**Background**
Plants that assemble bushed steel housings still load and press them by hand. They need a guarded robotic press cell that handles, checks and presses the parts, with an operator only to bring work and take it away. A builder of special machines and robots will make 20 cells a year. The robot arm is to be built in house, so that the plants can get it repaired.

**Goals**
- Take a housing (40 mm across, 25 high) and press a steel bush (25 outside, 16 bore, 36 long) 12 mm into it, 0.04 mm tight. The housing's mouth is 0.1 mm wide of the bush for the first 2.8 mm and has a 1.2 mm chamfer.
- Press with 10 kN over 200 mm of travel, and record force and depth for each part.
- Handle work of up to 4.5 kg, for later products.
- Inspect each bush before pressing; keep finished, rework and scrap apart.
- Finish a part every 45 s, with at least 20 sets of work at one filling.
- Let operators load and unload work from outside.

**Constraints**
- Floor space with gates shut: 2.7 m wide and 3.3 m deep, operator panel included. Height 3.5 m. Mass 2,500 kg.
- Supply: 400 V three-phase from a 32 A socket, with at most 16 A drawn; air at 6 bar; Ethernet.
- Tool flange to ISO 9409-1-31.5-4-M5; punches with a 20 mm shank.
- Dry indoor hall, up to 40 °C, with dust; electrical cabinets to IP54.
- Robot cell safety to ISO 10218-2: two-channel stops and gates, and at most 250 mm/s when teaching with a gate open.
- No moulding or stamping tools will be made. A small team of fitters assembles the cell with hand tools and one crane.

The designer's answer:

**What the work asks of the cell**

1. **Pressing force.** A 0.04 mm fit between this bush and housing gives about 72 MPa of contact pressure. With friction of 0.12, 0.12 × 72 × π × 25 × 12 is about 8 kN. The 10 kN in the brief covers friction up to 0.147. Dry steel can exceed that, so friction must be measured before release, and the bush oiled if need be.

2. **Time.** In 45 s the cell must feed, inspect, press and sort one part. One pallet is enough if its travel takes only a small share of that.

**Keeping the arm out of the press**

3. **A conveyor carries the work under the ram.** The arm could load the press directly, but the hand is 244 mm from fingertips to wrist axis. At the top of its travel the punch clears a started bush by only 169 mm, so the hand can't stand upright there. The arm therefore loads a pallet 1,145 mm away. At 235 mm/s the pallet needs 4.9 s each way.

4. **Two narrow belts, not one wide one.** A wide belt would lie between the work and the anvil. Here a 76.2 mm square anvil rises between the belt ledges with 3.9 mm free each side. The nest floats in the pallet on a foam ring and sinks 1.2 mm onto the anvil, so the belts carry only the ring's force, an estimated 100 N. A stopper rod in the pallet's vee centres it under the punch.

5. **Six axes.** A SCARA could reach the trays but holds every part upright. Six axes can tilt a bush to a fixed camera. The farthest pocket is 919 mm from the waist axis; with 70 mm of lift over it, the wrist is 940 mm from the shoulder. Links of 500 and 450 mm reach 950 mm.

**A press that pulls straight**

6. **Ball screw and servo motor.** An air cylinder needs 10,000 / 0.6 = 16,700 mm², a 160 mm bore, and controls depth poorly. The screw has a 10 mm lead. Coupled directly, the 9.5 N m motor gives 5.3 kN. Through a 2:1 belt it gives 9.5 × 2 × 2π / 0.010 × 0.88 = 10.5 kN at up to 250 mm/s. A load cell and a linear scale measure each stroke.

7. **Closed frame.** A C-frame would tilt the punch: its throat must clear half the 200 mm track, so 10.5 kN bends it by over 1 kN m. Two 31.75 mm S355 uprights stand either side instead, with windows for the conveyor.
   - The ram is 45 mm off centre, so the left upright takes about 65 % of the load. That is 6.9 kN on two 10 mm dowels: 44 MPa, or 129 MPa at the motor's 31 kN peak, with screw friction ignored.
   - Even if only the 150 mm strip under the anvil's plate carried the load, the 25 mm foot would bend at about 56 MPa (784 N m over 14,000 mm³), and at 165 MPa at the peak; S355 this thick yields at 345 MPa.

8. **Guiding.** The ram runs in bronze bushes in both shelves. Two rods beside it take the screw's 19 N m, under 160 N at their 120 mm lever.

**An arm of bench-tested joints**

9. **One cartridge per joint.** Five joints each have a frameless motor, strain wave reducer, brake and encoder built round one turned housing. The cartridge is tested on the bench, then screwed into its link. The bend joint has a small belted servo, because the wrist is too narrow for a cartridge across it.

10. **Torques at full stretch with 4.5 kg.** The load is 1.17 m from the shoulder. Masses are estimates: upper arm 8, elbow 6, forearm with the wrist's cheeks and motor 6, wrist head 1.5 and gripper 1 kg.

| Axis | Needed, N m | Rated / peak, N m |
|---|---|---|
| Waist | acceleration only | 178 / 433 |
| Shoulder | 9.81 × 17.2 kg m = 169 | 178 / 433 |
| Elbow | about 58 | 87 / 204 |
| Roll, wrist bent | about 12 | 21 / 44 |
| Bend | about 12 | 16 / 37 |
| Flange | load up to 79 mm off axis | 3.5 / 8.3 |

   The roll joint takes the elbow's reducer size for its bearing: an estimated 155 N m of tilt at the elbow's peak. The upper arm sees about 4 MPa at the shoulder's peak (433 N m over some 10⁵ mm³), so casting walls and stiffness set its section.

11. **Gripper.** The pads open from 23 to 43 mm, for both bush and housing. At 150 N a jaw and friction of 0.6 they hold 180 N against the load's 44 N.

**Trays and people**

12. **Trays leave through gates in the side walls.** Each holds 24 parts and lies on two pins. The openings are 320, 505 and 420 mm wide for a tray 230 mm across; the finished and rework trays share the last. All but the bush tray must first be moved sideways, by 15 to 95 mm, to clear the posts. Every gate leaf has a switch at its head and one at its foot, so that neither corner can be pulled open unseen.

13. **Clear guard.** Polycarbonate panes, 6 mm thick, stand in aluminium profile. They outgrow the posts by about 1.5 mm from 20 to 40 °C, and have 5 mm of room above.

**Making twenty a year**

- **Base:** S235 tube, sawn and welded, on nine feet that carry 2.2 kN on average (2,050 × 9.81 / 9). Two 15.88 mm deck plates are plasma cut; tapped holes place each station.
- **Press plates:** plasma cut. The shelves' edges and bores are milled in one set-up, which keeps the ram square.
- **Arm links:** A356, sand cast round one core each. The upper arm from solid would start as a 39 kg block, and its closed inside can't be milled. Castings need draft, even walls and openings for the core.
- **Arm covers:** sintered PA12, which follows the castings' curves without a mould.
- **Joint housings:** turned 6061, with stator bore and bearing seat in one chucking so that they run true.
- **Guard, hood and cabinets:** sawn profile, routed panes, and laser-cut and folded sheet. The edges of the hood sheets and the cabinet door rims are too large for the tumbler, and powder alone would leave them sharp, so they are filed round by hand before coating.
- **Bought:** motors, reducers, bearings, ball screw, gripper, controllers, sensors and safety switches.

**Leads and air**

- The arm's leads run inside, except the gripper's, which leaves the forearm and loops to the tool. At the waist they fill about 30 % of a 31 mm sleeve. A slip ring at the roll joint lets it turn ±270° without twisting them.
- The leads of the press's motor and fans drop in one hose to a terminal box in the base. Supply and control have separate cabinets on the left side.
- Air serves only the two pallet stoppers, through a dump valve.

**Order of assembly**

1. Weld and coat the base, fit its feet, set in the arm controller, hang the doors and screw down the deck.
2. Bolt down the riser and build the arm from the foot outward, with elbow and forearm joined on the bench, drawing the leads through each joint.
3. Before coating, align the press bores and ream the dowel holes through uprights and shelves as a set. Then build shelves and ram onto the left upright, close with the right one and add the foot.
4. Shim the anvil; fit tie bars, screw, head, belt and hood.
5. Fit the conveyor, trays and camera, then the guard walls, panes and gates.
6. Hang cabinets and panel, wire, and test every stop and gate.

For service, the hood's lid opens on the belt and a side hatch on the ball nut. The anvil comes out with the press in place, but the conveyor must come off first: the anvil stands higher than the room under its rails.

**Check against the brief**

Two changes named below are not yet in the model that follows: the tool flange's rim and the fitters' press-in tools. Both must be drawn before its release.

- **10 kN:** met, 10.5 kN continuous at an assumed 88 % efficiency; the motor's 31 kN peak covers a poorer one.
- **200 mm travel:** met. The end switches act 32 and 35 mm before the buffers, so buffers 200 mm apart would leave only 133 mm of running. They stand 267 mm apart, which leaves 267 − 32 − 35 = 200 mm; this job uses 112 mm. Nothing is spare, so the points where the switches act must be measured on the first press, and the switches moved outward if they act early. At the very top the ball nut's screws still clear those of the thrust bearing by 37 mm.
- **Force and depth record:** to be tested. Load cell and scale measure both; the recording has still to be programmed.
- **4.5 kg:** to be tested. The shoulder has only about 5 % in hand at full stretch, on estimated masses. These must be worked out from the model before release, and the links lightened if the shoulder needs over 178 N m.
- **Starting the bush in its mouth:** to be tested; the chamfer and the nest's play help.
- **Inspection and sorting:** met in layout, with a camera, finished and rework trays and a scrap bin. Detection is to be tested.
- **45 s:** to be tested. Pallet and ram take about 11 s, which leaves 34 s for the arm and the pressing.
- **20 sets:** met, 24.
- **Loading from outside:** met in layout, with three trays and the scrap bin moved sideways on their way out; an open gate halts the cell.
- **Floor space:** met, 2.45 × 2.96 m with the panel turned 30°. The swivel is ordered with stops there, as its friction alone would let the panel turn further.
- **Height:** met, 3.18 m.
- **Mass:** estimated at 2,050 kg; to be weighed.
- **Supply:** 16 A is expected to do. Some 7 kVA draws 10 A; to be tested.
- **Air and Ethernet:** met, with a 6 bar regulator and a network switch.
- **Tool flange and punch shank:** met at the flange's bolt circle, recess and dowel, and at the punch's 20 mm bore. Missed at the flange's rim: it is 44 mm across where the standard has 40 h8, and must be turned down at its front.
- **40 °C:** met for the panes; drives and cabinets to be tested, once the cabinets' heat balance is worked out, as they are closed and have no cooler.
- **IP54 cabinets:** to be tested; each door draws a gasket onto a welded rim.
- **ISO 10218-2:** to be tested. Two channels are provided, and the arm's controller and encoders are ordered safety-rated; zones, stops, gates and the 250 mm/s limit are to be validated.
- **In-house arm, no moulding or stamping tools:** met.
- **Dust:** to be tested.
- **Hand tools and one crane:** missed in part; bearings and dowels also need a bench press. Sleeves drawn in by a screw (by a clamp on the solid rollers), and a drift for the dowels, used before their part is screwed to a reducer, must replace it; they have to be tried on the first cell.

Weak spots, of which the first stays open:
- The arm can reach the guard and the press. Only controller zones hold it back, and they need validating. Controller and joint encoders are therefore safety-rated, at a higher price, so that leaving a zone or passing its speed limit cuts the drives. At the pallet the gripper's middle is only 182 mm from a pane, so the limit there follows from the stopping distance, still to be measured; if that is too long, the arm must run slower there.
- The wrist's covers are meant to keep out dust, not water.

design.py (build123d, millimetres) builds the pieces and their assembly, and ends with product, the parts list, where each made piece names the folder of its shop programs. Part 1 of 7:

FILE: design.py
"""Robotic press cell: a six-axis arm loads a pallet, a twin-belt conveyor runs it under a servo press."""

import functools
import math
from bisect import bisect
from collections import namedtuple
from contextlib import contextmanager
from itertools import accumulate

from build123d import *


X, Y, Z = Vector(1, 0, 0), Vector(0, 1, 0), Vector(0, 0, 1)
CUT = Mode.SUBTRACT

# ---------------------------------------------------------------- threads and screws
PITCH = {2.5: 0.45, 3: 0.5, 4: 0.7, 5: 0.8, 6: 1, 8: 1.25, 10: 1.5, 12: 1.75, 16: 2, 20: 2.5}
CORE = {2.5: 2.05, 3: 2.5, 4: 3.3, 5: 4.2, 6: 5, 8: 6.8, 10: 8.5, 12: 10.2, 16: 14, 20: 17.5}
CLEAR = {2.5: 2.9, 3: 3.4, 4: 4.5, 5: 5.5, 6: 6.6, 8: 9, 10: 11, 12: 13.5, 16: 17.5}
HEAD = {2.5: 4.5, 3: 5.5, 4: 7, 5: 8.5, 6: 10, 8: 13, 10: 16, 12: 18, 16: 24}
BUTTON = {3: 5.7, 4: 7.6, 5: 9.5, 6: 10.5}
KEY = {2.5: 2, 3: 2.5, 4: 3, 5: 4, 6: 5, 8: 6, 10: 8, 12: 10, 16: 14}
BEARINGS = {6800: (10, 19, 5), 6805: (25, 37, 7), 6807: (35, 47, 7), 6808: (40, 52, 7), 6004: (20, 42, 12)}
NUTS = {4: (7, 3.2), 5: (8, 4.7)}  # ISO 4032: flats, high
# Outside, bore, high: ISO 7093; M4 and M8 bridge the motors' setting holes, and are the thick DIN 7349
WASHERS = {4: (12, 4.3, 1.6), 5: (15, 5.3, 1.2), 8: (21, 8.4, 4)}
WELD_BUSH = {5: (10, 8), 6: (12, 10), 8: (16, 12), 12: (20, 20)}  # threads in thin walls: outside, long
SPIGOT, LEAD_IN = 3, 0.5  # how deep a round end sits in its recess; the chamfer on milled seats and spigots
PANEL_HOLE = 22.3  # IEC 60947-5-1 push buttons; the door locks take the same hole

# ---------------------------------------------------------------- base
WIDTH, DEPTH = 2100, 2400
DECK, DECK_T = 740, 15.88
Tube = namedtuple("Tube", "w h wall r")
MAIN, LIGHT = Tube(82.55, 82.55, 4.76, 6.35), Tube(50.8, 50.8, 3.175, 4.76)  # tube, bar and plate in the nearest inch sizes
COLUMN, RISER, FLAT = Tube(88.9, 88.9, 6.35, 9.5), Tube(152.4, 152.4, 6.35, 9.5), Tube(152.4, 50.8, 4.76, 6.35)
PLATE_T, SKIN_T, TAB_T = 12.7, 1.9, 3.04
LEG_Z, LOW_Z, LEG_PLATE_T = 120, 200, 25.4
FRAME_TOP = DECK - DECK_T
LEG_L = FRAME_TOP - LEG_Z - LEG_PLATE_T
LEG_X = [k * (WIDTH - MAIN.w) / 2 for k in (-1, 0, 1)]
LEG_Y = [DEPTH / 2 + k * (DEPTH - MAIN.w) / 2 for k in (-1, 0, 1)]  # middle and rear rows
SPAN_X, SPAN_Y = LEG_X[2] - MAIN.w, LEG_Y[1] - LEG_Y[0] - MAIN.w
BAY_Z = LOW_Z + LIGHT.h
BAY_H = FRAME_TOP - MAIN.h - BAY_Z
DECK_SCREWS = (200, SPAN_Y - 200)  # along each side beam
DOOR_T, DOOR_DEEP, DOOR_GAP, DOOR_PLAY = 1.52, 30, 7, 5
PIVOT = (21, 15)  # from the jamb, behind the face
LOCK_IN = 65  # from the other jamb
CAM_WING = (13, 15, 20)  # from the cam's middle, long, angle
STOP_BOX_X, STOP_BOX_Z, STOP_BOX_SCREWS = (-846, -752), 690, (-18, 18)
SHELF_X, SHELF_Y = (-950, -60), (38, DEPTH / 2 + 10)
SHELF_RAILS_Y, SHELF_RAIL_L = (400, 870), WIDTH / 2 - 1.5 * LIGHT.w  # under the shelf, from side rail to middle rail
CONTROLLER_AT, CONTROLLER_FEET = (-505, 330), (-272, 272)
FIELD_BOX_AT, FIELD_BOX_H = (-505, 800), 110
LOOM_Y, LOOM_Z, LOOM_D, LOOM_W = 270, 560, 50, 240  # where the leads leave the base

# ---------------------------------------------------------------- guard
BAR, GUARD_TOP = 30, 2400
SLOT = [(3.2, 0), (3.2, 2.2), (7, 2.2), (7, 6), (4, 9)]  # half of a 6 mm T-slot: across, deep
POST_Z = DECK + BAR
POST_H = GUARD_TOP - BAR - POST_Z
EDGE_X = (WIDTH - BAR) / 2
FRONT_POSTS, REAR_POSTS = (-EDGE_X, -535, 495, EDGE_X), (-EDGE_X, -355, 265, EDGE_X)
LEFT_POSTS, RIGHT_POSTS = (470, 820, 1170, 1705), (555, 905, 1355, 1705)
SILL_SCREWS_X, SILL_SCREWS_Y = (-900, -300, 650, 900), (300, 1000, 1500, 2100)
PANE_T, PANE_IN, PANE_NOTCH = 6, 7.5, (43, 68)  # the notches at a pane's foot clear the next wall's sill
SLOT_DEEP, PANE_GROWS = SLOT[-1][1], 5  # a pane stands on its lower slot's floor, and outgrows the posts by 1.5 from 20 to 40 C
RAIL_SEAT = 10  # a screw's head lies this deep, on the profile's core
GATE_GAP, GATE_PLAY = 3, 5
GATE_W = {"Gate": 494, "Narrow gate": 412, "Small gate": 312}  # the front pair shuts with a gap of 6, and clears by 3 as it swings
# Leaf, wall, hinge post along that wall, and 1 if the leaf lies further along it than the post
FRONT_GATES = {"left gate": ("Gate", "Front", WIDTH / 2 + FRONT_POSTS[1], 1), "right gate": ("Gate", "Front", WIDTH / 2 + FRONT_POSTS[2], -1)}
SIDE_GATES = {"feed gate": ("Gate", "Left", DEPTH - LEFT_POSTS[3], 1), "bush gate": ("Small gate", "Left", DEPTH - LEFT_POSTS[1], -1),
              "unload gate": ("Narrow gate", "Right", RIGHT_POSTS[1], 1)}  # the trays are drawn out level through these
GATES = FRONT_GATES | SIDE_GATES
GATE_H = POST_H - 2 * GATE_PLAY
STILE_L = GATE_H - 2 * BAR
HINGE_Z, HINGE_OUT, HINGE_SWING = (940, 1700, 2165), 8, 155
HANDLE_Z, HANDLE_SCREWS = 1605, (-75, 75)
LEFT_BARS_Z, RIGHT_BARS_Z, SIDE_BARS_Z, REAR_BARS_Z = (1310, 1830), (1310, 1745), (1280, 1850), (1630, 2040)
# At the trays' height the side bars end at the gates: wall, the gate's post along it, and 1 if the bar lies further along
LOW_BARS = [("Left", DEPTH - LEFT_POSTS[3], -1), ("Left", DEPTH - LEFT_POSTS[1], 1), ("Right", RIGHT_POSTS[1], -1), ("Right", RIGHT_POSTS[2], 1)]
LOW_BAR = (DEPTH - LEFT_POSTS[3] - BAR / 2, (BAR / 2, BAR / 2 + LEFT_POSTS[1] - LEFT_POSTS[0]), 5)  # length, holes, screws
LEAF_BAR_IN = 5  # the feed gate carries its own length of the bar, so far from its edges
ANGLE_W, ANGLE_T, ANGLE_SCREW = 28, 4, 18  # the angle under a bar that has one post only
GUSSET, STRAP = 120, 55
CORNER_SCREWS = {"Gusset": (75,), "Gate corner": (50, 100)}  # along each leg
GATE_SWITCH_W, GATE_STOP_SCREWS, ACTUATOR_IN = 84, (-28, 28), 48  # each leaf has its own switches, centred on its actuators
FOOT_SWITCH_Y, FOOT_SWITCH_H = (-7, 30), 34  # about its screws
REAR_BOXES_X, REAR_SENSOR_X = (-960, -250), -687
INSIDE_STOP_Y, INSIDE_STOP_IN, INSIDE_STOP_SCREWS = 840, 95, (0, 50)  # ahead of the unload gate
STOP_BRACKET_LEGS, STOP_BRACKET_SCREWS = (58, 130), (25, 47)  # along the bar, inward
SIGNAL_X, SIGNAL_SCREWS = 543, (-28, 28)
TOUCH_X, TEACH_X, PENDANT_BACK, PENDANT_T = -915, -940, 6, 46
TOUCH_OUTLINE = [(-142, -176, 14), (125, -176, 22), (125, 20, 22), (-108, 20, 25), (-142, -45, 40)]  # about its hook
TEACH_OUTLINE = [(-80, -100, 25), (80, -100, 25), (112, -20, 120), (100, 130, 30), (-70, 130, 30), (-108, 80, 40), (-100, -40, 80)]
HOOK_SCREWS, CRADLES = (-27, 27), {"Touch": -TOUCH_OUTLINE[0][1], "Teach": -TEACH_OUTLINE[0][1]}
BUTTON_BOX_X, BUTTON_BOX_SCREWS = -708, (-72, 72)

# ---------------------------------------------------------------- side cabinets
CAB_W, CAB_H, CAB_BODY, CAB_DOOR_DEEP = 460, 436, 212, 28
CAB_Y, CAB_Z = 270, (830, 1279)
CAB_POST_Z = FRAME_TOP - MAIN.h
CAB_SCREWS, CAB_LEDGE = [(u, v) for u in (-160, 160) for v in (76, CAB_H - 60)], (40, 150, 6.35)  # each stands on two ledges
LIP, LIP_T, GASKET = 28.575, 3.175, (15, 5.5)  # the rim's lip squeezes the door's gasket by a third
CAB_HINGES_Z, CAB_GLAND, MAINS_D, HANDLE_DEEP = (80, CAB_H - 80), (41, 29), 16, 57
GEAR_W, GEAR_Z, GEAR_T, GEAR_STUDS = 400, (62, 402), 4.76, [(u, v) for u in (-183, 183) for v in (72, 392)]
SPACER_H, STUD_L = 10, 14
# Earth screws in the gear plate; earth studs on the back, the hinged side and the door; screws in the posts
EARTH_AT, BACK_EARTH, SIDE_EARTH_Y, DOOR_EARTH_X, POST_EARTH_Z = {"frame": (128, 74), "shell": (147, 74)}, (165, 36), 150, -130, 760
ENTRY_Z, ENTRY_WINDOW, ENTRY_PLATE = 36, (238, 22), (270, 50, 12)  # the gland plate
ENTRY_SCREWS = [(u * 127.5, v * 14) for u in (-1, 1) for v in (-1, 1)]
# Each lead has its own place along the gland plates, and runs straight down behind the cabinets: place, diameter, cabinets
LANES = {"trunk": (-110, 10, "control"), "drive signals": (-97, 7, "both"), "contactors": (-84, 6, "both"), "safety trunk": (-70, 8, "control"),
         "arm supply": (-54, 10, "power"), "arm safety": (-40, 8, "control"), "torque off": (-26, 7, "both"), "arm bus": (0, 6, "control"),
         "field bus": (14, 6, "control"), "supply feed": (32, 8, "both"), "conveyor": (45, 7, "power"), "drive bus": (62, 6, "both"),
         "network": (78, 9.5, "control"), "power earth": (90, 4, "power"), "control earth": (100, 4, "control"), "press motor": (112, 10, "power")}
# 34 and more lie free between the duct and each device; it ends short of the supply and the inverter, which have 45 above and below
DIN_Z, DIN_X, DIN_SCREWS, POLE = (124, 332), (-190, 102), (-180, 90), 18
DUCT_Z, DUCT_X, DUCT_SCREWS = 228, (-190, 27), (-171, 9)
DRIVE_AT, DRIVE_SIZE, DRIVE_SCREWS = (151, 228), (90, 230), (-125, 125)

# ---------------------------------------------------------------- control panel
PANEL_COLUMN, PANEL_COLUMN_TOP = (870, 175), 1850
BOOM_Z, BOOM_Y, BOOM_SCREWS = 1815, (-315, 215), (-24, 24)
BOOM_X = PANEL_COLUMN[0] - (COLUMN.w + LIGHT.w) / 2
SWIVEL_Y, SWIVEL_H, SWIVEL_SCREWS = -275, 45, (-24, 24)
PANEL_W, PANEL_H, PANEL_DEEP, PANEL_OFF = 364, 295, 110, -22  # between the cheeks; its middle beside the swivel
PANEL_T, PANEL_SIDE_T = 3.04, 7.94
SCREEN_W, SCREEN_H = 326, 248
SCREEN_SCREWS = [(u * (SCREEN_W / 2 - 7), v * (SCREEN_H / 2 - 7)) for u in (-1, 1) for v in (-1, 1)]
DESK_TOP, DESK_FOOT, DESK_H = 125, 165, 135  # deep at the top and at the foot, high
DESK_LINKS = [(u * 168, y) for u in (-1, 1) for y in (22, 92)]  # close to the cheeks
DESK_BUTTONS = {-132: "Stop button", -83: "Green button", -46: "Red button", -9: "Blue button", 28: "Blue button", 115: "Selector"}
SIGNAL_Z, SIGNAL_TIER, SIGNAL_CORE = 413, 72, 36
TRAY_SHELF_X, TRAY_SHELF_Y, TRAY_SHELF_Z, TRAY_SHELF_T = (-147, 108), (-120, 150), (-25, 20), TAB_T  # from the desk's lower front edge
TRAY_SHELF_SCREWS = [(-110, 22), (70, 22)]

# ---------------------------------------------------------------- press
PRESS_X, PRESS_GAP, PRESS_Y, PRESS_TOP = 340, 292.1, (120, 580), 2104
PRESS_T, PRESS_FOOT_T = 31.75, 25
PRESS_FOOT = (490, 540)
LINE_Y = sum(PRESS_Y) / 2  # the conveyor and the ram share this line
PRESS_FOOT_SCREWS = [(u * 215, v * 220) for u in (-1, 1) for v in (-1, 1)]
PRESS_SHELF_Z = (1447, 1842)
SHELF_SCREWS, SHELF_DOWELS = (-180, -60, 60, 180), (-210, 210)
UPRIGHT_SCREWS, UPRIGHT_SEAT = [(u * (PRESS_GAP + PRESS_T) / 2, y) for u in (-1, 1) for y in SHELF_SCREWS], 13  # sunk in the foot
ANVIL_W, ANVIL_PLATE, SHIM_T = 76.2, (88, 150, 12.4), 1
ANVIL_SCREWS = [(u * 28, v * 60) for u in (-1, 1) for v in (-1, 1)]
CLAMP_HOLES = [(-100, -90), (-100, 90), (25, -125), (105, 30), (45, 135)]  # hold the shelves and the head plate on the mill
WINDOW_Y, WINDOW_TOP = 125, 1190
RAM_X, RAM_D, RAM_BORE, RAM_TOP = -45, 82, 47.63, 2560  # x from the press's middle
RAM_CIRCLE, NOSE_D, NOSE_PILOT, STROKE, RAM_UP = 65, 50, 36, (-50, 217), 100
NUT_D, NUT_L, NUT_FLANGE, NUT_FLATS, NUT_T = 50, 70, 80, 62, 14  # ball nut 32 x 10 to DIN 69051-5
NUT_HOLES, NUT_NIPPLE = (-45, 0, 45, 135, 180, 225), 22.5
GUIDES, GUIDE_D = [(75, -80), (75, 80)], 31.75
CROSSHEAD_T, BUSH_LIP, BUSH_FLANGE, BUSH_GROOVE, BUSH_NIPPLE = 40, 12, 9, (4, 1), 240  # the grease nipples look to the gate
HOLDER_Z, HOLDER_H, CELL_D, CELL_H = 1175, 45, 48, 45
PUNCH_SEAT, PUNCH_SHANK, PUNCH_L, PUNCH_PILOT = (20, 33), 19.97, 10, 12
BUFFERS, BUFFER, CELL_LEAD = [(-55, 0), (55, 0)], (20, 10, 6), 5  # the buffers keep the shelf off the load cell's lead
DOWN_BUFFERS, DOWN_BUFFER = [(RAM_X, -53), (RAM_X, 53)], (30, 20, 8)  # across, high, stud
CROSSHEAD_Z = PRESS_SHELF_Z[0] + PRESS_T + DOWN_BUFFER[1] - STROKE[0]
TIE, TIE_DOWEL, HEAD_W, HEAD_Y, HEAD_Z = 38.1, 12, 266.7, (-155, 315), 2860
TIES = [(u * (HEAD_W - TIE) / 2, y) for u in (-1, 1) for y in (-131, 136)]
TIE_DOWELS, TIE_PIN, TIE_PIN_IN = [(x + TIE_DOWEL, y + TIE_DOWEL) for x, y in TIES], (5, 24), 13
PRESS_MOTOR_Y, PRESS_TEETH, PRESS_PITCH = 229, (56, 28), 8
PRESS_MOTOR_PILOT, PRESS_MOTOR_SET, HUB_WAY = 110, 5.5, 44  # the motor slides 5.5 in all, to tension the belt
PRESS_MOTOR_SCREWS = [(u * 51.3, v * 51.3) for u in (-1, 1) for v in (-1, 1)]
PRESS_MOTOR_W, JACK_Y, JACK_W, JACK_L = 130, 151, 15.875, 54  # a jack screw pushes it
THRUST_D, THRUST_H, THRUST_IN, THRUST_CIRCLE = 75, 28, 10, 58  # ZKLF 2575
LEAD, PULLEY_Z = 10, 2906  # the lower flange, and the belt on it, run above the heads of the motor's screws
HOOD_Y, HOOD_Z, HOOD_SCREWS_Z = (-200, 400), (2048, 3175), (2200, 2750)
LID_LIP, LID_SCREWS = 24, [(y, HOOD_Z[1] - 14) for y in (-140, 340)]  # the lid comes off for the belt
LAP_SCREW_IN, LAP_SCREWS_Z = 16, (2130, 2540, 2950)
HOOD_LAP = 28  # the hood's halves close round the head, and lap at the front left and the rear right corner
HEAD_PLAY, LID_PLAY = 1.5, 0.5  # a side, inside the hood
HATCH_Y, HATCH_Z, HATCH_SCREWS_Z = (-100, 105), (2440, 2720), (2460, 2700)  # to the nut's nipple, the jack and the motor's plug
FAN_X, FAN_Z, FAN_PITCH, FAN_W = -21, 2876, 166, 170
FAN_SCREWS = [(u * 77, v * 165) for u in (-1, 1) for v in (-1, 1)]
HOSE_AT, HOSE_DROOP, HOSE_HOLE, HOSE_HOLE_D, SPARE_ENTRY = (17, 3092), 25, (80, -200), 36, (-24, 3087)
SKIRT_SCREWS_Z = (1927, 2025)
SIGHT_W, SIGHT_H, SIGHT_AT = 124, 90, (-19, 1960)
LUBRICATOR_AT, LUBRICATOR_TUBE = (81, 1985), 35
SIGHT_SCREWS = [(u * (SIGHT_W / 2 + 8), 0) for u in (-1, 1)]
# The limit switches sense the crosshead across 3, over 30 before its buffers; from 250 mm/s the brake alone stops it in 23.
LIMITS_AT, LIMITS_Y, LIMIT_H, LIMIT_EYE = (-18, 182), 30, 35, 20  # the ram runs 200 between them
LIMITS_Z = (CROSSHEAD_Z + LIMITS_AT[0] + LIMIT_EYE, CROSSHEAD_Z + CROSSHEAD_T + LIMITS_AT[1] - LIMIT_EYE)
CHAIN_Y, CHAIN_BOX_Z, CHAIN_TOP = -195, 1560, 1990
LAMP_AT = (70, 1950)

# ---------------------------------------------------------------- conveyor and stations
TRACK_X, TRACK_W, TRACK_Z, TRACK_H = (-930, 600), 200, 990, 114
TRACK_SLOTS, LEDGE_W, LEDGE_Z = (20, 57.5, 94.5), 28, 106
ROLLER_D, ROLLER_OUT, BELT_T, BELT_W = 60, 35, 2, 25
ROLLER_Z = TRACK_Z + LEDGE_Z - ROLLER_D / 2
BELT_TOP = TRACK_Z + LEDGE_Z + BELT_T
BELT_Y, BELT_GROOVE = TRACK_W / 2 - BAR - 2 - BELT_W / 2, BELT_W + 1.5
ROLLER_FLAT = (5.5, 48)  # from the axis, long
END_T, END_H, END_X = 15.875, 72, (-36, 90)
TAKE_UP, TAKE_UP_SCREW = 10, 45  # the drive end is jacked out so far from slack, which stretches the belts by 0.6 %; as much again is left
JACK_SCREWS = [v * (TRACK_SLOTS[2] - TRACK_SLOTS[1]) / 2 for v in (-1, 1)]  # at the pitch of the track's slots
END_SCREWS = [(70, v) for v in JACK_SCREWS]
GEARMOTOR_SCREWS, GEARMOTOR_FLANGE = [(-24, -26), (-24, 26), (24, -26), (24, 26)], 15
STAND_X, STAND_W, STAND_T, STAND_SCREWS, STAND_IN = (-790, 45), 84, 4.76, (-25, 25), 32
BRACKET_LEGS, BRACKET_SCREWS, BRACKET_W = (40, 55), (27, 42), 28  # along the rail, along the press's upright
PALLET_L, PALLET_T, PALLET_VEE, END_STOP_SCREW = 160, 12, 12, 10
TAG_Y, TAG_H, TAG_SCREWS = 60, 50, (-14, 14)  # the pallet's data carrier
PALLET_X, PRESS_AT = TRACK_X[0] + PALLET_L / 2, PRESS_X + RAM_X  # loaded against the end stop; pressed against the second stopper
NEST_FOOT, NEST_D, NEST_Z, NEST_RING, NEST_SINK = 62, 80, (8, 10, 14), 5, 1.2  # heights of its flange, floor and rim
HOUSING_D, HOUSING_H, HOUSING_FLOOR, PRESS_IN = 40, 25, 10, 12  # the work
STOPPER_D, STOPPER_LIFT, STOPPER_SCREWS = 20, 12, (-28, 28)
STOPPERS = {"stopper": -250, "press stopper": PRESS_AT + PALLET_L / 2 - PALLET_VEE + STOPPER_D / math.sqrt(2)}
VALVE_X, AIR_X, CLIP_X, SENSOR_X = -85, -690, -253, (PALLET_X, PRESS_AT)
FOOT_SCREWS = [(u * 62, v * 62) for u in (-1, 1) for v in (-1, 1)]
TABLE_TOP, TALL_TABLE_TOP, TABLE_T = 1165, 1250, 9.53
# Every pocket lies within 920 of the arm's axis
TABLES = {"bush": (-553, 995, TABLE_TOP), "housing": (-620, 1285, TALL_TABLE_TOP), "rework": (330, 1320, TALL_TABLE_TOP), "finished": (570, 1020, TABLE_TOP)}
TRAY_SIZE, TABLE_SIZE = (310, 230), (340, 170)  # a tray overhangs its table at both sides, for the fingers
TRAY_PINS, TRAY_PIN_D = [(-145, 0), (145, 0)], 8
POCKETS = [(46 * (i - 2.5), 55 * (j - 1.5)) for i in range(6) for j in range(4)]
TRAY_T, POCKET_DEEP, BUSH_D, BUSH_BORE, BUSH_H = 25, 12, 25, 16, 36
POCKET_PLAY = 0.6
CAMERA_AT, CAMERA_TOP, CAMERA_SCREWS = (-350, 1500), 2020, (1250, 1590)  # behind the arm's way to the last pocket
READER_AT, READER_TOP, READER_FEET, READER_SCREWS = (-84, 493), 1270, (-100, 100), (-55, 55)
BIN_AT, BIN_PINS = (-785, 750), [(-55, 0), (55, 0)]  # ahead of the bush tray's way out
SHIELD_W, SHIELD_H, SHIELD_FOOT, SHIELD_SCREWS = 196, 370, 26, (-70, 70)
SHIELD_BOX_Z, SHIELD_BOX_SCREWS = 240, (-62, 2)
ANVIL_SHIELD, DRIVE_SHIELD = (-44, -165), (688, 108)  # from the press's middle; on the deck
WAY_D = 36

# ---------------------------------------------------------------- arm
ARM_AT, ARM_Z, ARM_TURN = (-135, 690), 1015, -90  # its foot faces left, so that the waist's ends lie toward the press
DECK_WAYS = {"arm": (140, ARM_AT[1]), "line": (-450, 190), "drive": (640, 520), "lamp": (72, 560), "camera": (CAMERA_AT[0], CAMERA_AT[1] - 100),
             "gate": (-535, 110), "signal": (620, 150), "rear": (-190, 2290), "panel": PANEL_COLUMN,
             "hose": (PRESS_X + HOSE_HOLE[0], LINE_Y + HOSE_HOLE[1]), "Left": (-925, 1090), "Right": (925, 1420)}
RISER_T, RISER_SCREWS = 25.4, [(u * 135, v * 105) for u in (-1, 1) for v in (-1, 1)]
ARM_BOLTS, ARM_DOWELS = [(u * 95, v * 95) for u in (-1, 1) for v in (-1, 1)], [(-103, -68), (103, 68)]
# The second dowel enters a slot in the sole that points to the first, so that any arm fits any riser: long, wide, deep
ARM_PIN, SOLE_SLOT = (8, 24), (10, 8.03, 12)
SHOULDER_Z, UPPER_ARM, FOREARM, SIDE_OFFSET, TO_FLANGE = 375, 500, 450, 35, 100
POSE = dict(waist=48, shoulder=-11, elbow=122, bend=44)  # from the foot's front, from upright, from straight, from straight
WAIST_Z, ARM_PLANE, ROLL_X = 215, 133, 123  # where the reducers' output faces lie
WALL, RIM, PILOT = 6, 4, 2  # castings' wall; a link's rim and the next link's face behind the output face
FOOT_W, FOOT_T, FOOT_R = 230, 18, (110, 105)
SOCKET_FACE, SOCKET_Z, SOCKET_WINDOW = 116, 76, (80, 72)
SOCKET_PLATE_SCREWS = [(u * 51, v * 36) for u in (-1, 1) for v in (-1, 1)]
BOARD_W, BOARD_H, BOARD_SCREWS = 74, 64, [(u * 32, v * 27) for u in (-1, 1) for v in (-1, 1)]
SOCKET_SCREWS, SOCKET_FLANGE, BOARD_OFF, BOARD_WAY, BOARD_PLUGS = [(-28, 0), (28, 0)], 7, 7, 37, [(27, -16), (27, 16)]
SHOULDER_R, NECK_R, ELBOW_R, BARREL_R, NOSE_R = 110, 105, 90, 77, 72
Cap = namedtuple("Cap", "d opening seat")
SHOULDER_CAP, ELBOW_CAP, LOWER_CAP, UPPER_CAP = Cap(122, 84, 87), Cap(96, 60, 72), Cap(130, 90, 85), Cap(112, 74, 79)
CAP_GRIP, CORD, CORD_GROOVE = 3, 2.5, (3.4, 2)  # the caps' O-rings are squeezed by a fifth
# Rows of the sculpted links: x, y0, y1, z0, z1, fullness, height of the widest line.
UPPER_ARM_ROWS = [(-105, -105, 105, 5, 100, (2.6, 5), 35), (15, -104, 104, 5, 100, (2.6, 5), 35), (130, -92, 92, 7, 99, (2.7, 4), 35),
                  (275, -82, 82, 8, 97, (2.8, 4), 35), (400, -85, 85, 7, 95, (2.7, 4), 35), (485, -90, 90, 5, 94, (2.6, 5), 35),
                  (590, -90, 90, 5, 94, (2.6, 5), 35)]
FOREARM_ROWS = [(115, -73, 73, -73, 73, 2, 0), (165, -69, 69, -68, 68, 2, 0), (225, -64, 64, -57, 57, 2.3, 0), (285, -67, 67, -53, 53, 3, 0),
                (335, -70, 70, -52, 52, 3.6, 0), (390, -70, 70, -50, 50, 3.6, 0), (440, -70, 70, -45, 45, 3.6, 0)]

# One joint cartridge a size: strain wave reducer, frameless motor, brake and encoder on a hollow shaft
Drive = namedtuple("Drive", "size ratio flange circle bolt bolts nose nose_l flange_t seat_t deck out out_circle out_bolt out_bolts grip "
                            "housing stator coil bearing bore brake encoder small")
LARGE = Drive(32, 100, 138, 125, 6, 8, 113, 30, 10, 6, 14, 80, 60, 8, 8, 12, 112, 94, 38, 6808, 34, 20, 8, 3)
MEDIUM = Drive(25, 100, 107, 96, 5, 8, 86, 26, 8, 5, 12, 62, 47, 6, 8, 10, 86, 68, 38, 6807, 29, 16, 8, 3)
SMALL = MEDIUM._replace(ratio=50, coil=22)  # the roll joint's size comes from its bearing: 155 N m of tilt at the elbow's peak torque
TINY = Drive(11, 50, 62, 55, 3, 6, 48, 14, 5, 4, 8, 24, 14, 3, 4, 6, 48, 38, 18, 6800, 0, 11, 6, 2.5)
WRIST = Drive(17, 100, 80, 72, 3, 8, 62, 13, 5.5, 0, 0, 44, 25, 3, 6, 4.5, 0, 0, 0, 0, 0, 0, 0, 0)  # a flat unit with its own input shaft
LEAD_BUSH = (5, 3.6, 7.5)  # keeps the motor's leads off the end shield
SHAFT_FLAT, SPRING_ROOM = 1, 1  # the wave generator's flat; the room for the wave washer behind the rear bearing
Washer = namedtuple("Washer", "wide t waves squeeze")
WAVE_WASHERS = {6808: Washer(3.5, 0.5, 5, 0.55), 6807: Washer(3.5, 0.5, 5, 0.4), 6800: Washer(1.75, 0.3, 3, 0.3)}  # 115, 115 and 20 N
# The roll joint's leads don't twist: they pass a slip ring in its sleeve. Housing, rotor; their ends behind the output face
SLIP_D, SLIP_ROTOR_D, SLIP_Z, SLIP_FLANGE = 25, 22, (-15, -30, -90), 4
PLUG_W, PLUG_H, PLUG_ENTRY = (10, 13), 24, 17  # a joint's hybrid plug, and how far behind the encoder its lead comes in
JOINT_DOWELS = {5: (24, 14), 4: (20, 12), 3: (12, 8)}  # long, and the depth of the hole that it slides into in a reducer's output
CLOCK_PLAY = 0.1  # in that hole: the pilot centres the link, and the dowel only clocks it
MARK_D, MARK_IN = 3, 6  # zero marks either side of each joint
ROOT_X, ROOT_T, ROOT_H, ROOT_WAY = -165, 25, 72, 30  # from the wrist's centre
ROOT_SCREWS, CHEEK_SCREWS = [(u * 22, v * 24) for u in (-1, 1) for v in (-1, 1)], [(ROOT_X + ROOT_T / 2, v * 12) for v in (-1, 1)]
CHEEK_DOWELS = [(ROOT_X + ROOT_T / 2, v * 26) for v in (-1, 1)]
BALL_R, BALL_FLAT, TRUNNION_D, TRUNNION_BORE = 42, 34, 32, 19
CHEEK_IN, CHEEK_T, CHEEK_R, CHEEK_H = 35, 10, 50, 68
SHROUD_SCREWS, SHROUD_END, THROAT_X, THROAT_H = [(-70, -29), (-70, 29)], -30, -82, 78
HUB_SCREWS, HUB_H, HUB_CLIP = [(0, -45), (0, 45)], 25, 28
BEND_MOTOR_X, BEND_MOTOR_SCREWS, BEND_TEETH, BEND_PITCH, BEND_BELT_Y = -108, [(-16.3, -16.3), (16.3, 16.3)], (30, 36), 3, 57
# The last joint's lead is plugged on the idle cheek, and lies in a coil under the hub cap, which opens and closes as the wrist bends
COUPLING_X, COUPLING_Z, COUPLING_SCREW, HEAD_LEAD = (-84, -66, -52), 24.5, (-75, 12), 4.5  # socket's back, its face, plug's back; over the cheek's inner face
COIL_R, COIL_PITCH = 29, 5
BEND_MOTOR_PILOT, BEND_MOTOR_SET, FINGER_W = 30, 2.5, 16  # the motor slides 2.5 in all, to tension the belt
TOOL_T, TOOL_CIRCLE, TOOL_PILOT = 12, 31.5, 20  # ISO 9409-1-31.5-4-M5
GRIPPER_L, GRIPPER_W, GRIPPER_T, GRIPPER_SCREWS, GRIPPER_SOCKET = 82, 60, 32, [(-12, 28), (12, 28)], 44
MOUNT_W, MOUNT_T, JAW_OUT, JAW_STROKE, FINGER_L, FINGER_SCREWS = 46, 10, 23, 10, 46, [(11.5, -4), (11.5, 4)]
PAD_T, PAD_L = 1.5, 20  # the pads open from 23 to 43, for bush and housing
FINGER_Z = MOUNT_T + GRIPPER_L + 6


# ================================================================ features
FEATURES = []


def piece(make):
    """Builds a piece once, and keeps its holes, turned profile and stock section with it."""
    @functools.cache
    @functools.wraps(make)
    def built(*sizes, **named):
        FEATURES.clear()
        part = make(*sizes, **named)
        part.features = list(FEATURES)
        return part
    return built


def facing(origin, way, across=None):
    """A place whose z points along way."""
    return (Plane(origin, across, way) if across else Plane(origin, z_dir=way)).location


def circle_of(d, count, first=0.5):
    """Points evenly round a circle; the first lies that part of a step from x."""
    return [(d / 2 * math.cos(a), d / 2 * math.sin(a)) for a in (2 * math.pi * (k + first) / count for k in range(count))]


def on(points, z=0, plane=Plane.XY):
    """Flat points, z above a plane."""
    return [plane.from_local_coords((u, v, z)) for u, v in points]


def outline(corners):
    """A face through corners (x, y) or (x, y, radius)."""
    ends = []
    for k, corner in enumerate(corners):
        a, b, c = (Vector(*p[:2]) for p in (corners[k - 1], corner, corners[(k + 1) % len(corners)]))
        if len(corner) > 2 and corner[2]:
            u, v = (a - b).normalized(), (c - b).normalized()
            half = math.acos(u.dot(v)) / 2
            leg = corner[2] / math.tan(half)
            ends.append((b + u * leg, b + (u + v).normalized() * corner[2] * (1 / math.sin(half) - 1), b + v * leg))
        else:
            ends.append((b,))
    edges = []
    for this, following in zip(ends, ends[1:] + ends[:1]):
        if len(this) == 3:
            edges.append(Edge.make_three_point_arc(*this))
        if (following[0] - this[-1]).length > 1e-6:
            edges.append(Edge.make_line(this[-1], following[0]))
    return Face(Wire(edges))


def turning(a, b, c):
    return (b[0] - a[0]) * (c[1] - b[1]) - (b[1] - a[1]) * (c[0] - b[0])


def broken(corners, by):
    """A turned profile with a chamfer on each square outside corner that has room for one."""
    sense = sum(turning((0, 0), a, b) for a, b in zip(corners, corners[1:] + corners[:1]))
    out = []
    for a, b, c in zip(corners[-1:] + corners[:-1], corners, corners[1:] + corners[:1]):
        legs = [math.dist(b[:2], p[:2]) for p in (a, c)]
        if len(b) == 2 and b[0] > 0 and min(legs) > 2.2 * by and turning(a, b, c) * math.copysign(1, sense) > 0.99 * legs[0] * legs[1]:
            out += [(b[0] + (p[0] - b[0]) * by / leg, b[1] + (p[1] - b[1]) * by / leg) for p, leg in zip((a, c), legs)]
        else:
            out.append(b)
    return out


def steps(*lands):
    """Corners of a stepped profile from lands (diameter, from z, to z)."""
    return [(d / 2, z) for d, *ends in lands for z in ends]


def revolved(corners, plane=Plane.XY):
    """The solid of a profile (radius, z) about a plane's normal."""
    return Solid.revolve(Plane.XZ * outline(corners), 360, Axis.Z).moved(plane.location)


def turn(corners, chamfer_by=0.0, plane=Plane.XY, mode=Mode.ADD):
    """Revolves a profile (radius, z) about a plane's normal."""
    face = outline(broken(corners, chamfer_by) if chamfer_by else corners)
    FEATURES.append(dict(kind="profile", face=face))
    revolve(plane * (Plane.XZ * face), Axis(plane.origin, plane.z_dir), mode=mode)


def slab(corners, z, plane=Plane.XY, mode=Mode.ADD):
    """Extrudes an outline between two heights above a plane."""
    extrude(plane.offset(z[0]) * outline(corners), z[1] - z[0], plane.z_dir, mode=mode)


def rectangle(x, y, r=0):
    return [(x[0], y[0], r), (x[1], y[0], r), (x[1], y[1], r), (x[0], y[1], r)]


def about(size, middle=0):
    return middle - size / 2, middle + size / 2


def block(x, y, z, r=0, plane=Plane.XY, mode=Mode.ADD):
    """A block over three spans, its upright edges rounded by r."""
    slab(rectangle(x, y, r), z, plane, mode)


def disc(d, z, points=((0, 0),), plane=Plane.XY, mode=Mode.ADD):
    """Round bosses or pockets between two heights above a plane."""
    faces = [Face(Wire.make_circle(d / 2, Plane(p, plane.x_dir, plane.z_dir))) for p in on(points, z[0], plane)]
    extrude(faces, z[1] - z[0], plane.z_dir, mode=mode)


def hole(kind, points, way, profile, **sizes):
    FEATURES.extend(dict(kind=kind, at=Vector(p), way=way, **sizes) for p in points)
    tool = revolved(profile)
    add([tool.moved(facing(p, way)) for p in points], mode=CUT, clean=False)


def tip(d, depth):
    return [(d / 2, depth), (0, depth + 0.3 * d)]


def drill(points, way, d, depth, blind=False, kind="drill"):
    """Drilled holes from points on a face, along way."""
    hole(kind, points, way, [(0, 0), (d / 2, 0), *(tip(d, depth) if blind else [(d / 2, depth), (0, depth)])], d=d, depth=depth, blind=blind)


def ream(points, way, d, depth, blind=False):
    """Reamed H7 holes; a blind one is drilled on for the reamer's lead."""
    end = [(d / 2 - 0.1, depth), *tip(d - 0.2, depth + 0.5)] if blind else [(0, depth)]
    hole("ream", points, way, [(0, 0), (d / 2, 0), (d / 2, depth), *end], d=d, depth=depth, blind=blind)


def counterbore(points, way, d, depth):
    drill(points, way, d, depth, kind="flat")


def lead_in(points, way, d, outside=False):
    """Chamfers the mouths of milled seats or, outside, the ends of spigots."""
    r, side = d / 2, -1 if outside else 1
    hole("lead-in", points, way, [(r - side * LEAD_IN, 0), (r + side * LEAD_IN, 0), (r - side * LEAD_IN, 2 * LEAD_IN)], d=d, outside=outside)


def countersink(points, way, m, depth):
    """Clearance holes for ISO 10642 screws."""
    top, d = 2.24 * m, CLEAR[m]
    hole("drill", points, way, [(0, 0), (top / 2, 0), (d / 2, (top - d) / 2), (d / 2, depth), (0, depth)], d=d, depth=depth, blind=False, sink=top)


def tap(points, way, m, depth, blind=False):
    """Tapped holes at the major diameter; a blind one is drilled three pitches deeper."""
    end = [(CORE[m] / 2, depth), *tip(CORE[m], depth + 3 * PITCH[m])] if blind else [(0, depth)]
    hole("tap", points, way, [(0, 0), (m / 2, 0), (m / 2, depth), *end], d=m, depth=depth, blind=blind)


def thread(start, way, d, pitch, length, male=True):
    """Notes a bought part's thread, which is drawn plain."""
    FEATURES.append(dict(kind="thread", at=Vector(start), way=way, d=d, pitch=pitch, depth=length, male=male))


def tube(size, length):
    """A length of square or rectangular tube along z."""
    FEATURES.append(dict(kind="stock", section=dict(type="box", **size._asdict()), length=length))
    block(about(size.w), about(size.h), (0, length), size.r)
    block(about(size.w - 2 * size.wall), about(size.h - 2 * size.wall), (0, length), size.r - size.wall, mode=CUT)


def extrusion(corners, length, hollows=(), ports=()):
    """A length of aluminium profile along z, with its hollows and M6 screw ports."""
    FEATURES.append(dict(kind="stock", section=dict(type="polygon", outline=corners, hollows=hollows, ports=ports), length=length))
    slab(corners, (0, length))
    for hollow in hollows:
        slab(hollow, (0, length), mode=CUT)
    if ports:
        disc(CORE[6], (0, length), ports, mode=CUT)


def slot(mouth, along, shape=SLOT):
    """Corners of a slot in an outline that runs anticlockwise in the direction along."""
    half = [(-u, v) for u, v in shape] + shape[::-1]
    return [(mouth[0] + along[0] * u - along[1] * v, mouth[1] + along[1] * u + along[0] * v) for u, v in half]


def fold(path, t, span, plane=Plane.XY):
    """Sheet bent along a path, with an inside radius of one thickness; the metal lies to the path's left."""
    points = [Vector(*p) for p in path]
    lefts = [Z.cross((b - a).normalized()) for a, b in zip(points, points[1:])]
    near, far = [path[0]], [tuple(points[0] + lefts[0] * t)[:2]]
    for k in range(1, len(path) - 1):
        inward = turning(*path[k - 1:k + 2]) > 0
        mitre = (lefts[k - 1] + lefts[k]) / (1 + lefts[k - 1].dot(lefts[k]))
        near.append((*path[k], 2 * t if inward else t))
        far.append((*tuple(points[k] + mitre * t)[:2], t if inward else 2 * t))
    slab(near + [path[-1], tuple(points[-1] + lefts[-1] * t)[:2]] + far[::-1], span, plane)


def belt_outline(radii, apart):
    """A band's outline round two wheels, the first at the origin and the second along x."""
    lean = math.asin((radii[0] - radii[1]) / apart)
    a, b = (Vector(x + r * math.sin(lean), r * math.cos(lean)) for x, r in zip((0, apart), radii))
    c, d = Vector(b.X, -b.Y), Vector(a.X, -a.Y)
    return Face(Wire([Edge.make_line(a, b), Edge.make_three_point_arc(b, (apart + radii[1], 0), c), Edge.make_line(c, d),
                      Edge.make_three_point_arc(d, (-radii[0], 0), a)]))


FRONT = Plane.XZ  # x to the right, z up, its normal toward the viewer
SIDE = Plane.YZ  # y back, z up, its normal to the right
ACROSS = Plane((0, 0, 0), X, Y)  # its normal along y


# ---------------------------------------------------------------- sculpted bodies
def section(x, y0, y1, z0, z1, n, mid, slope):
    """The outline across X at x. n: 2 an ellipse, 6 nearly square, above and below mid. Both halves lean in from mid by slope, the draft."""
    y, half, edges = (y0 + y1) / 2, (y1 - y0) / 2, []
    for high, power in zip((z1 - mid, z0 - mid), n):
        lean = min(slope * abs(high), 0.6 * half)
        turns = [k * math.pi / 400 for k in range(401)]
        rise = [abs(math.sin(t)) ** (2 / power) if 0 < k < 400 else 0 for k, t in enumerate(turns)]
        fine = [Vector(x, y + (half - lean * r) * math.copysign(abs(math.cos(t)) ** (2 / power), math.cos(t)), mid + high * r)
                for t, r in zip(turns, rise)]
        run = [0, *accumulate((b - a).length for a, b in zip(fine, fine[1:]))]
        spots = [(bisect(run, s := run[-1] * k / 12) - 1, s) for k in range(1, 12)]
        points = [fine[0], *(fine[i] + (fine[i + 1] - fine[i]) * ((s - run[i]) / (run[i + 1] - run[i])) for i, s in spots), fine[-1]]
        ways = [Vector(0, -lean, way * high).normalized() * (run[-1] / 12) for way in (1, -1)]
        edges.append(Edge.make_spline(points, ways, parameters=list(range(13)), scale=False))
    return Wire(edges)


def hub_end(row, depth):
    """Rows that close a link's end round a joint: domed above, nearly flat below."""
    x, y0, y1, z0, z1, n, mid = row
    return [(x + depth * (1 - math.sqrt(1 - f * f)), y0 * f, y1 * f, mid + (z0 - mid) * f ** 0.3, mid + (z1 - mid) * f ** 0.65, n, mid)
            for f in (0.12, 0.2, 0.3, 0.4, 0.5, 0.6, 0.7, 0.8, 0.87, 0.93, 0.97, 0.99, 1)]


def even(rows):
    """Rows at even steps, on curves that pass through the given ones and never overshoot them."""
    flat = [(*r[:5], *(r[5] if isinstance(r[5], tuple) else (r[5], r[5])), r[6]) for r in rows]
    gaps = [math.hypot(b[0] - a[0], max(abs(v - u) for u, v in zip(a[1:5], b[1:5]))) for a, b in zip(flat, flat[1:])]
    rates = [[(v - u) / h for u, v in zip(a, b)] for a, b, h in zip(flat, flat[1:], gaps)]
    slopes = [rates[0], *([2 * p * q / (p + q) if p * q > 0 else 0 for p, q in zip(a, b)] for a, b in zip(rates, rates[1:])), rates[-1]]
    out, count = [], min(max(round(sum(gaps) / 20), 14), 40)
    for i in range(count):
        s, k = i * sum(gaps) / (count - 1), 0
        while k < len(gaps) - 1 and s > gaps[k]:
            s, k = s - gaps[k], k + 1
        t, h = s / gaps[k], gaps[k]
        r = [(1 + 2 * t) * (1 - t) ** 2 * a + t * (1 - t) ** 2 * h * p + t * t * (3 - 2 * t) * b + t * t * (t - 1) * h * q
             for a, b, p, q in zip(flat[k], flat[k + 1], slopes[k], slopes[k + 1])]
        out.append((*r[:5], (r[5], r[6]), r[7]))
    return out


def sculpted(rows, wall=0.0, hubs=False, draft=1.5):
    """A smooth solid along X through rows; with wall, the room inside it; with hubs, closed round a joint at each end."""
    rows = [(r[0], r[1] + wall, r[2] - wall, r[3] + wall, r[4] - wall, *r[5:]) for r in rows]
    if hubs:
        first, last = (rows[0][0] + wall, *rows[0][1:]), (rows[-1][0] - wall, *rows[-1][1:])
        rows = hub_end(first, first[2]) + rows[1:-1] + hub_end(last, -last[2])[::-1]
    rows = even(rows)
    near = [(rows[max(k - 1, 0)], rows[min(k + 1, len(rows) - 1)]) for k in range(len(rows))]
    steep = [min(math.hypot(1, (b[2] - a[2]) / (b[0] - a[0])), 4) for a, b in near]
    return Solid.make_loft([section(*r, math.tan(math.radians(draft)) * s) for r, s in zip(rows, steep)])


# ================================================================ standard parts
@piece
def make_screw(standard, m, length):
    shank = [(0, -length), (m / 2 - 0.12 * m, -length), (m / 2, -length + 0.12 * m)]
    top = {"ISO4762": m, "ISO7380": 0.55 * m, "ISO10642": 0, "ISO4026": 0}[standard]
    key = KEY[m] if standard == "ISO4762" else {3: 2, 4: 2.5, 5: 3, 6: 4, 8: 5, 12: 8}[m] - (standard == "ISO4026")
    with BuildPart() as part:
        if standard == "ISO4762":
            turn(shank + [(m / 2, 0), (HEAD[m] / 2, 0), (HEAD[m] / 2, 0.9 * m), (HEAD[m] / 2 - 0.1 * m, m), (0, m)])
        elif standard == "ISO7380":
            turn(shank + [(m / 2, 0), (BUTTON[m] / 2, 0), (BUTTON[m] / 2, 0.2 * top), (0.38 * BUTTON[m], 0.7 * top), (0.26 * BUTTON[m], top), (0, top)])
        elif standard == "ISO10642":
            turn(shank + [(m / 2, -0.62 * m), (1.12 * m, 0), (0, 0)])
        else:
            turn(shank + [(m / 2, 0), (0, 0)])
        slab(circle_of(key / math.cos(math.pi / 6), 6), (top - 0.45 * m, top), mode=CUT)
    return part.part


@piece
def make_nut(d, pitch, flats, high):
    with BuildPart() as part:
        slab(circle_of(flats / math.cos(math.pi / 6), 6, 0), (0, high))
        disc(d, (0, high), mode=CUT)
        thread((0, 0, 0), Z, d, pitch, high, male=False)
    return part.part


@piece
def make_ring(outside, bore, high):
    with BuildPart() as part:
        turn(steps((outside, 0, high), (bore, high, 0)))
    return part.part


@piece
def make_weld_bush(m):
    """Welded in flush with a wall, whose face is z = 0."""
    outside, long = WELD_BUSH[m]
    with BuildPart() as part:
        turn(steps((outside, -long, 0), (m, 0, -long)))
        thread((0, 0, 0), -Z, m, PITCH[m], long, male=False)
    return part.part


def bush_holes(points, way, m, wall):
    drill(points, way, WELD_BUSH[m][0], wall)


@piece
def make_o_ring(bore):
    with BuildPart() as part:
        Torus((bore + CORD) / 2, CORD / 2)
    return part.part


@piece
def make_dowel(d, length):
    with BuildPart() as part:
        turn(steps((0, 0), (d, 0, length), (0, length)), 0.1 * d)
    return part.part


def bearing_seat(number):
    """M7 in a housing."""
    return BEARINGS[number][1] - 0.01


@piece
def make_bearing_ring(number, inner):
    """The row of balls is drawn as a rib on the inner ring, which runs in the outer ring's raceway"""
    bore, outside, wide = BEARINGS[number]
    land, (low, high) = race(number), about(wide / 3 + (0 if inner else 0.1), wide / 2)
    with BuildPart() as part:
        turn(steps((land, 0, low), (land + 1.5, low, high), (land, high, wide), (bore, wide, 0)) if inner else
             steps((outside, 0, wide), (land + 0.5, wide, high), (land + 1.6, high, low), (land + 0.5, low, 0)), 0.3)
    return part.part


@piece
def make_slot_nut():
    """Hammer nut for a 6 mm slot along x, whose face is z = 0."""
    with BuildPart() as part:
        disc(13, (-5.8, -SLOT[1][1]))
        disc(6.2, (-SLOT[1][1], -0.5))
        for side in (-1, 1):
            block(about(6, side * 6.1), about(14), (-6, 0), mode=CUT)
        tap([(0, 0, -0.5)], -Z, 5, 5.3)
    return part.part


@piece
def make_key():
    """DIN 6885 A 8 x 7 x 28, along z, its back toward x."""
    with BuildPart() as part:
        block(about(8), about(28), (-4, 3), 3.99, SIDE)
    return part.part


def keyway(d, z):
    block(about(7.97), about(28, z), (d / 2 - 4, d), 3.98, SIDE, CUT)


@piece
def make_gland(d, bore, elbow=False):
    """Cable gland, its thread toward -z; its seal is drawn closed to bore."""
    with BuildPart() as part:
        turn(steps((d, -11, 0), (d + 8, 0, 8), (d + 2, 8, 24), (bore, 24, -11)), 0.8)
        if elbow:
            block(about(d + 8), about(d + 8), (8, 46), 8)
            disc(d + 4, (0, 42), [(0, 27)], SIDE)
            disc(d - 6, (-11, 40), mode=CUT)
            disc(d - 9.8, (22, 42), [(0, 27)], SIDE, CUT)
            disc(d - 16, (0, 22), [(0, 27)], SIDE, CUT)
        thread((0, 0, 0), -Z, d, 1.5, 11)
    return part.part


@piece
def make_plug(d, length):
    """On the end of a lead that comes in at z = 0."""
    with BuildPart() as part:
        turn([(0, 0), (0.25 * d, 0), (0.4 * d, 0.25 * length), (d / 2, 0.3 * length), (d / 2, 0.7 * length), (0.4 * d, 0.7 * length),
              (0.4 * d, length), (0, length)])
    return part.part


# ================================================================ base
@piece
def make_tube(size, length):
    with BuildPart() as part:
        tube(size, length)
    return part.part


@piece
def make_leg_plate():
    with BuildPart() as part:
        block(about(MAIN.w), about(MAIN.h), (0, LEG_PLATE_T), MAIN.r)
        tap([(0, 0, LEG_PLATE_T)], -Z, 20, LEG_PLATE_T)
    return part.part


@piece
def make_levelling_foot():
    with BuildPart() as part:
        turn([(0, 0), (42, 0), (42, 12, 4), (16, 26), (16, 40), (10, 40), (10, 168), (8, 170), (0, 170)])
        thread((0, 0, 40), Z, 20, 2.5, 130)
    return part.part

@piece
def make_front_beam(left):
    """Over a door; the left one carries the two stop boxes."""
    with BuildPart() as part:
        tube(MAIN, SPAN_X)
        bush_holes([(PIVOT[1] - MAIN.w / 2, -MAIN.h / 2, PIVOT[0] if left else SPAN_X - PIVOT[0])], Y, 6, MAIN.wall)
        if left:
            tap([(-MAIN.w / 2, STOP_BOX_Z + v - FRAME_TOP + MAIN.h / 2, x + SPAN_X + MAIN.w / 2) for x in STOP_BOX_X for v in STOP_BOX_SCREWS], X, 4,
                MAIN.wall)
    return part.part


@piece
def make_door_sill():
    with BuildPart() as part:
        tube(LIGHT, SPAN_X)
        bush_holes([(PIVOT[1] - LIGHT.w / 2, LIGHT.h / 2, z) for z in (PIVOT[0], SPAN_X - PIVOT[0])], -Y, 6, LIGHT.wall)
    return part.part


@piece
def make_side_beam():
    with BuildPart() as part:
        tube(MAIN, SPAN_Y)
        bush_holes([(0, MAIN.h / 2, z) for z in DECK_SCREWS], -Y, 8, MAIN.wall)
    return part.part


@piece
def make_base_panel(length, loom=False):
    with BuildPart() as part:
        block((0, length), (0, BAY_H), (0, SKIN_T))
        if loom:
            block(about(LOOM_W, LOOM_Y - MAIN.w), about(LOOM_D, LOOM_Z - BAY_Z), (0, SKIN_T), 20, mode=CUT)
    return part.part


@piece
def make_loom_trim():
    with BuildPart() as part:
        block(about(LOOM_W + 0.2), about(LOOM_D + 0.2), (0, SKIN_T), 20.1)
        block(about(LOOM_W - 4), about(LOOM_D - 4), (0, SKIN_T), 18, mode=CUT)
    return part.part


@piece
def make_controller_shelf():
    with BuildPart() as part:
        block(SHELF_X, SHELF_Y, (0, TAB_T), 5)
        drill([(x + u, y, TAB_T) for x, y in (CONTROLLER_AT, FIELD_BOX_AT) for u in CONTROLLER_FEET], -Z, CLEAR[5], TAB_T)
    return part.part


@piece
def make_controller():
    with BuildPart() as part:
        block(about(520), about(260), (0, 258), 6)
        block(about(570), about(200), (0, 4), 6)
        for k in range(6):
            block(about(34, -215 + 44 * k), (-131, -126), (30, 230), mode=CUT)
        drill([(u, 0, 4) for u in CONTROLLER_FEET], -Z, CLEAR[5], 4)
    return part.part


@piece
def make_field_box():
    with BuildPart() as part:
        block(about(520), about(120), (0, FIELD_BOX_H), 6)
        block(about(570), about(60), (0, 4), 6)
        drill([(u, 0, 4) for u in CONTROLLER_FEET], -Z, CLEAR[5], 4)
    return part.part


def deck_taps():
    """Where each station is screwed to the deck, by thread."""
    posts = [PANEL_COLUMN, CAMERA_AT, BIN_AT, *(at[:2] for at in TABLES.values())]
    sills = [(x, y) for x in SILL_SCREWS_X for y in (1.5 * BAR, DEPTH - 1.5 * BAR)] + [(u * (EDGE_X - BAR), y) for u in (-1, 1) for y in SILL_SCREWS_Y]
    stands = [(x + u, LINE_Y + v * (TRACK_W / 2 - STAND_IN)) for x in STAND_X for u in STAND_SCREWS for v in (-1, 1)]
    stands += [(DRIVE_SHIELD[0] + u, DRIVE_SHIELD[1] - SHIELD_FOOT) for u in SHIELD_SCREWS]
    return {8: [(x + u, y + v) for x, y in posts for u, v in FOOT_SCREWS] + sills + stands + [(READER_AT[0] + u, READER_AT[1]) for u in READER_FEET],
            12: [(ARM_AT[0] + u, ARM_AT[1] + v) for u, v in RISER_SCREWS] + [(PRESS_X + u, LINE_Y + v) for u, v in PRESS_FOOT_SCREWS]}


def deck_screws():
    return [(x, y + MAIN.w / 2 + z) for x in LEG_X for y in LEG_Y[:2] for z in DECK_SCREWS]


@piece
def make_deck(rear):
    span = (DEPTH / 2 + 0.5, DEPTH) if rear else (0, DEPTH / 2 - 0.5)
    own = lambda points: [p for p in points if span[0] < p[1] < span[1]]
    with BuildPart() as part:
        block(about(WIDTH - 1), span, (0, DECK_T), 6)
        disc(WAY_D, (0, DECK_T), own(DECK_WAYS.values()), mode=CUT)
        countersink(on(own(deck_screws()), DECK_T), -Z, 8, DECK_T)
        for m, points in deck_taps().items():
            if own(points):
                tap(on(own(points), DECK_T), -Z, m, DECK_T)
    return part.part


def pan(w, h, deep):
    """A door's face at y = 0, w and h from its middle to its four folded edges."""
    notch = 2 * DOOR_T + 1
    fold([(-w, deep), (-w, 0), (w, 0), (w, deep)], DOOR_T, (notch - h, h - notch))
    fold([(deep, h), (0, h), (0, -h), (deep, -h)], DOOR_T, (notch - w, w - notch), SIDE)


@piece
def make_door(opening, high):
    """A folded pan for an opening, hinged at -x; its face is y = 0."""
    h = high / 2 - DOOR_PLAY
    with BuildPart() as part:
        pan(opening / 2 - DOOR_GAP, h, DOOR_DEEP)
        drill([(opening / 2 - LOCK_IN, 0, 0)], Y, PANEL_HOLE, DOOR_T)
        for side in (-1, 1):
            drill([(PIVOT[0] - opening / 2, PIVOT[1], side * h)], Z * -side, 8.3, DOOR_T)
    return part.part


@piece
def make_pivot_screw():
    """Its shoulder stands on z = 0."""
    with BuildPart() as part:
        turn(steps((0, -6), (6, -6, 0), (8, 0, 7), (13, 7, 12.5), (0, 12.5)), 0.4)
        slab(circle_of(4.6, 6), (9.5, 12.5), mode=CUT)
        thread((0, 0, 0), -Z, 6, 1, 6)
    return part.part


@piece
def make_keeper():
    with BuildPart() as part:
        slab([(0, -20), (24, -20, 4), (24, 20, 4), (0, 20)], (0, TAB_T))
    return part.part


LOCK_L = DOOR_DEEP + TAB_T + 0.8  # the cam clears a keeper that is welded on by hand


@piece
def make_lock_body():
    with BuildPart() as part:
        turn(steps((27, 4, 0), (22, 0, -16), (18, -16, 1 - LOCK_L), (12.1, 1 - LOCK_L, 0), (16.1, 0, 4)), 0.8)
        thread((0, 0, 0), -Z, 22, 1.5, 16)
    return part.part


@piece
def make_lock_spindle():
    with BuildPart() as part:
        turn(steps((0, 3.5), (16, 3.5, 0.1), (12, 0.1, -LOCK_L), (0, -LOCK_L)))
        block(about(8), about(8), (-LOCK_L - 2.6, -LOCK_L), 1)
        block(about(2), about(10), (0.5, 4), mode=CUT)
        tap([(0, 0, -LOCK_L - 2.6)], Z, 5, 12)
    return part.part


@piece
def make_lock_cam():
    """The wing on its leading edge is a ramp, which draws a door onto its gasket"""
    reach, (root, long, angle) = LOCK_IN - 18, CAM_WING
    with BuildPart() as part:
        block((-11, reach), about(20), (0, TAB_T), 8)
        fold([(0, 0), (root, 0), (root + long * math.cos(math.radians(angle)), -long * math.sin(math.radians(angle)))], TAB_T, (reach - 26, reach), SIDE)
        block(about(8.2), about(8.2), (0, TAB_T), 0.6, mode=CUT)
    return part.part


@piece
def make_stop_box():
    with BuildPart() as part:
        block(about(58), about(92), (0, 50), 5, FRONT)
        drill([(0, 0, v) for v in STOP_BOX_SCREWS], -Y, CLEAR[4], 6)
        counterbore([(0, -6, v) for v in STOP_BOX_SCREWS], -Y, 8, 44)
    return part.part


def knob(d, high, at=(0, 0, 0)):
    turn([(0, 0), (0.35 * d, 0), (0.35 * d, 0.4 * high), (d / 2, 0.5 * high), (d / 2, high, 0.3 * high), (0, high)], plane=Plane(at))


@piece
def make_knob(d, high):
    """The mushroom head of a bought control."""
    with BuildPart() as part:
        knob(d, high)
    return part.part


@piece
def make_key_plate():
    """The button box's face plate, with its key switch."""
    with BuildPart() as part:
        block(about(122), about(54), (0, 1.5), 3)
        knob(26, 14, (-32, 0, 1.5))
    return part.part


# ================================================================ guard
def bar_outline():
    h, c = BAR / 2, BAR / 2 - 1
    return [p for ux, uy in ((1, 0), (0, 1), (-1, 0), (0, -1))
            for p in [(-ux * c + uy * h, -uy * c - ux * h), *slot((uy * h, -ux * h), (ux, uy)), (ux * c + uy * h, uy * c - ux * h)]]


@piece
def make_post(length):
    with BuildPart() as part:
        extrusion(bar_outline(), length, ports=[(0, 0)])
        tap([(0, 0, 0)], Z, 6, 28)
        tap([(0, 0, length)], -Z, 6, 28)
    return part.part


@piece
def make_rail(length, stations, m, strapped=False):
    """Profile with cross holes for screws of size m, counterbored to its core; strapped: its end screws bear on corner straps."""
    with BuildPart() as part:
        extrusion(bar_outline(), length, ports=[(0, 0)])
        drill([(0, BAR / 2, z) for z in stations], -Y, CLEAR[m], BAR)
        counterbore([(0, BAR / 2, z) for z in (stations[1:-1] if strapped else stations)], -Y, HEAD[m] + 1, RAIL_SEAT)
    return part.part


SILL_CHANNEL, SILL_GROOVE = 9, 9
FOOT_SWITCH_IN = BAR / 2 + SPACER_H - FOOT_SWITCH_Y[0]  # its screws, from the posts' line
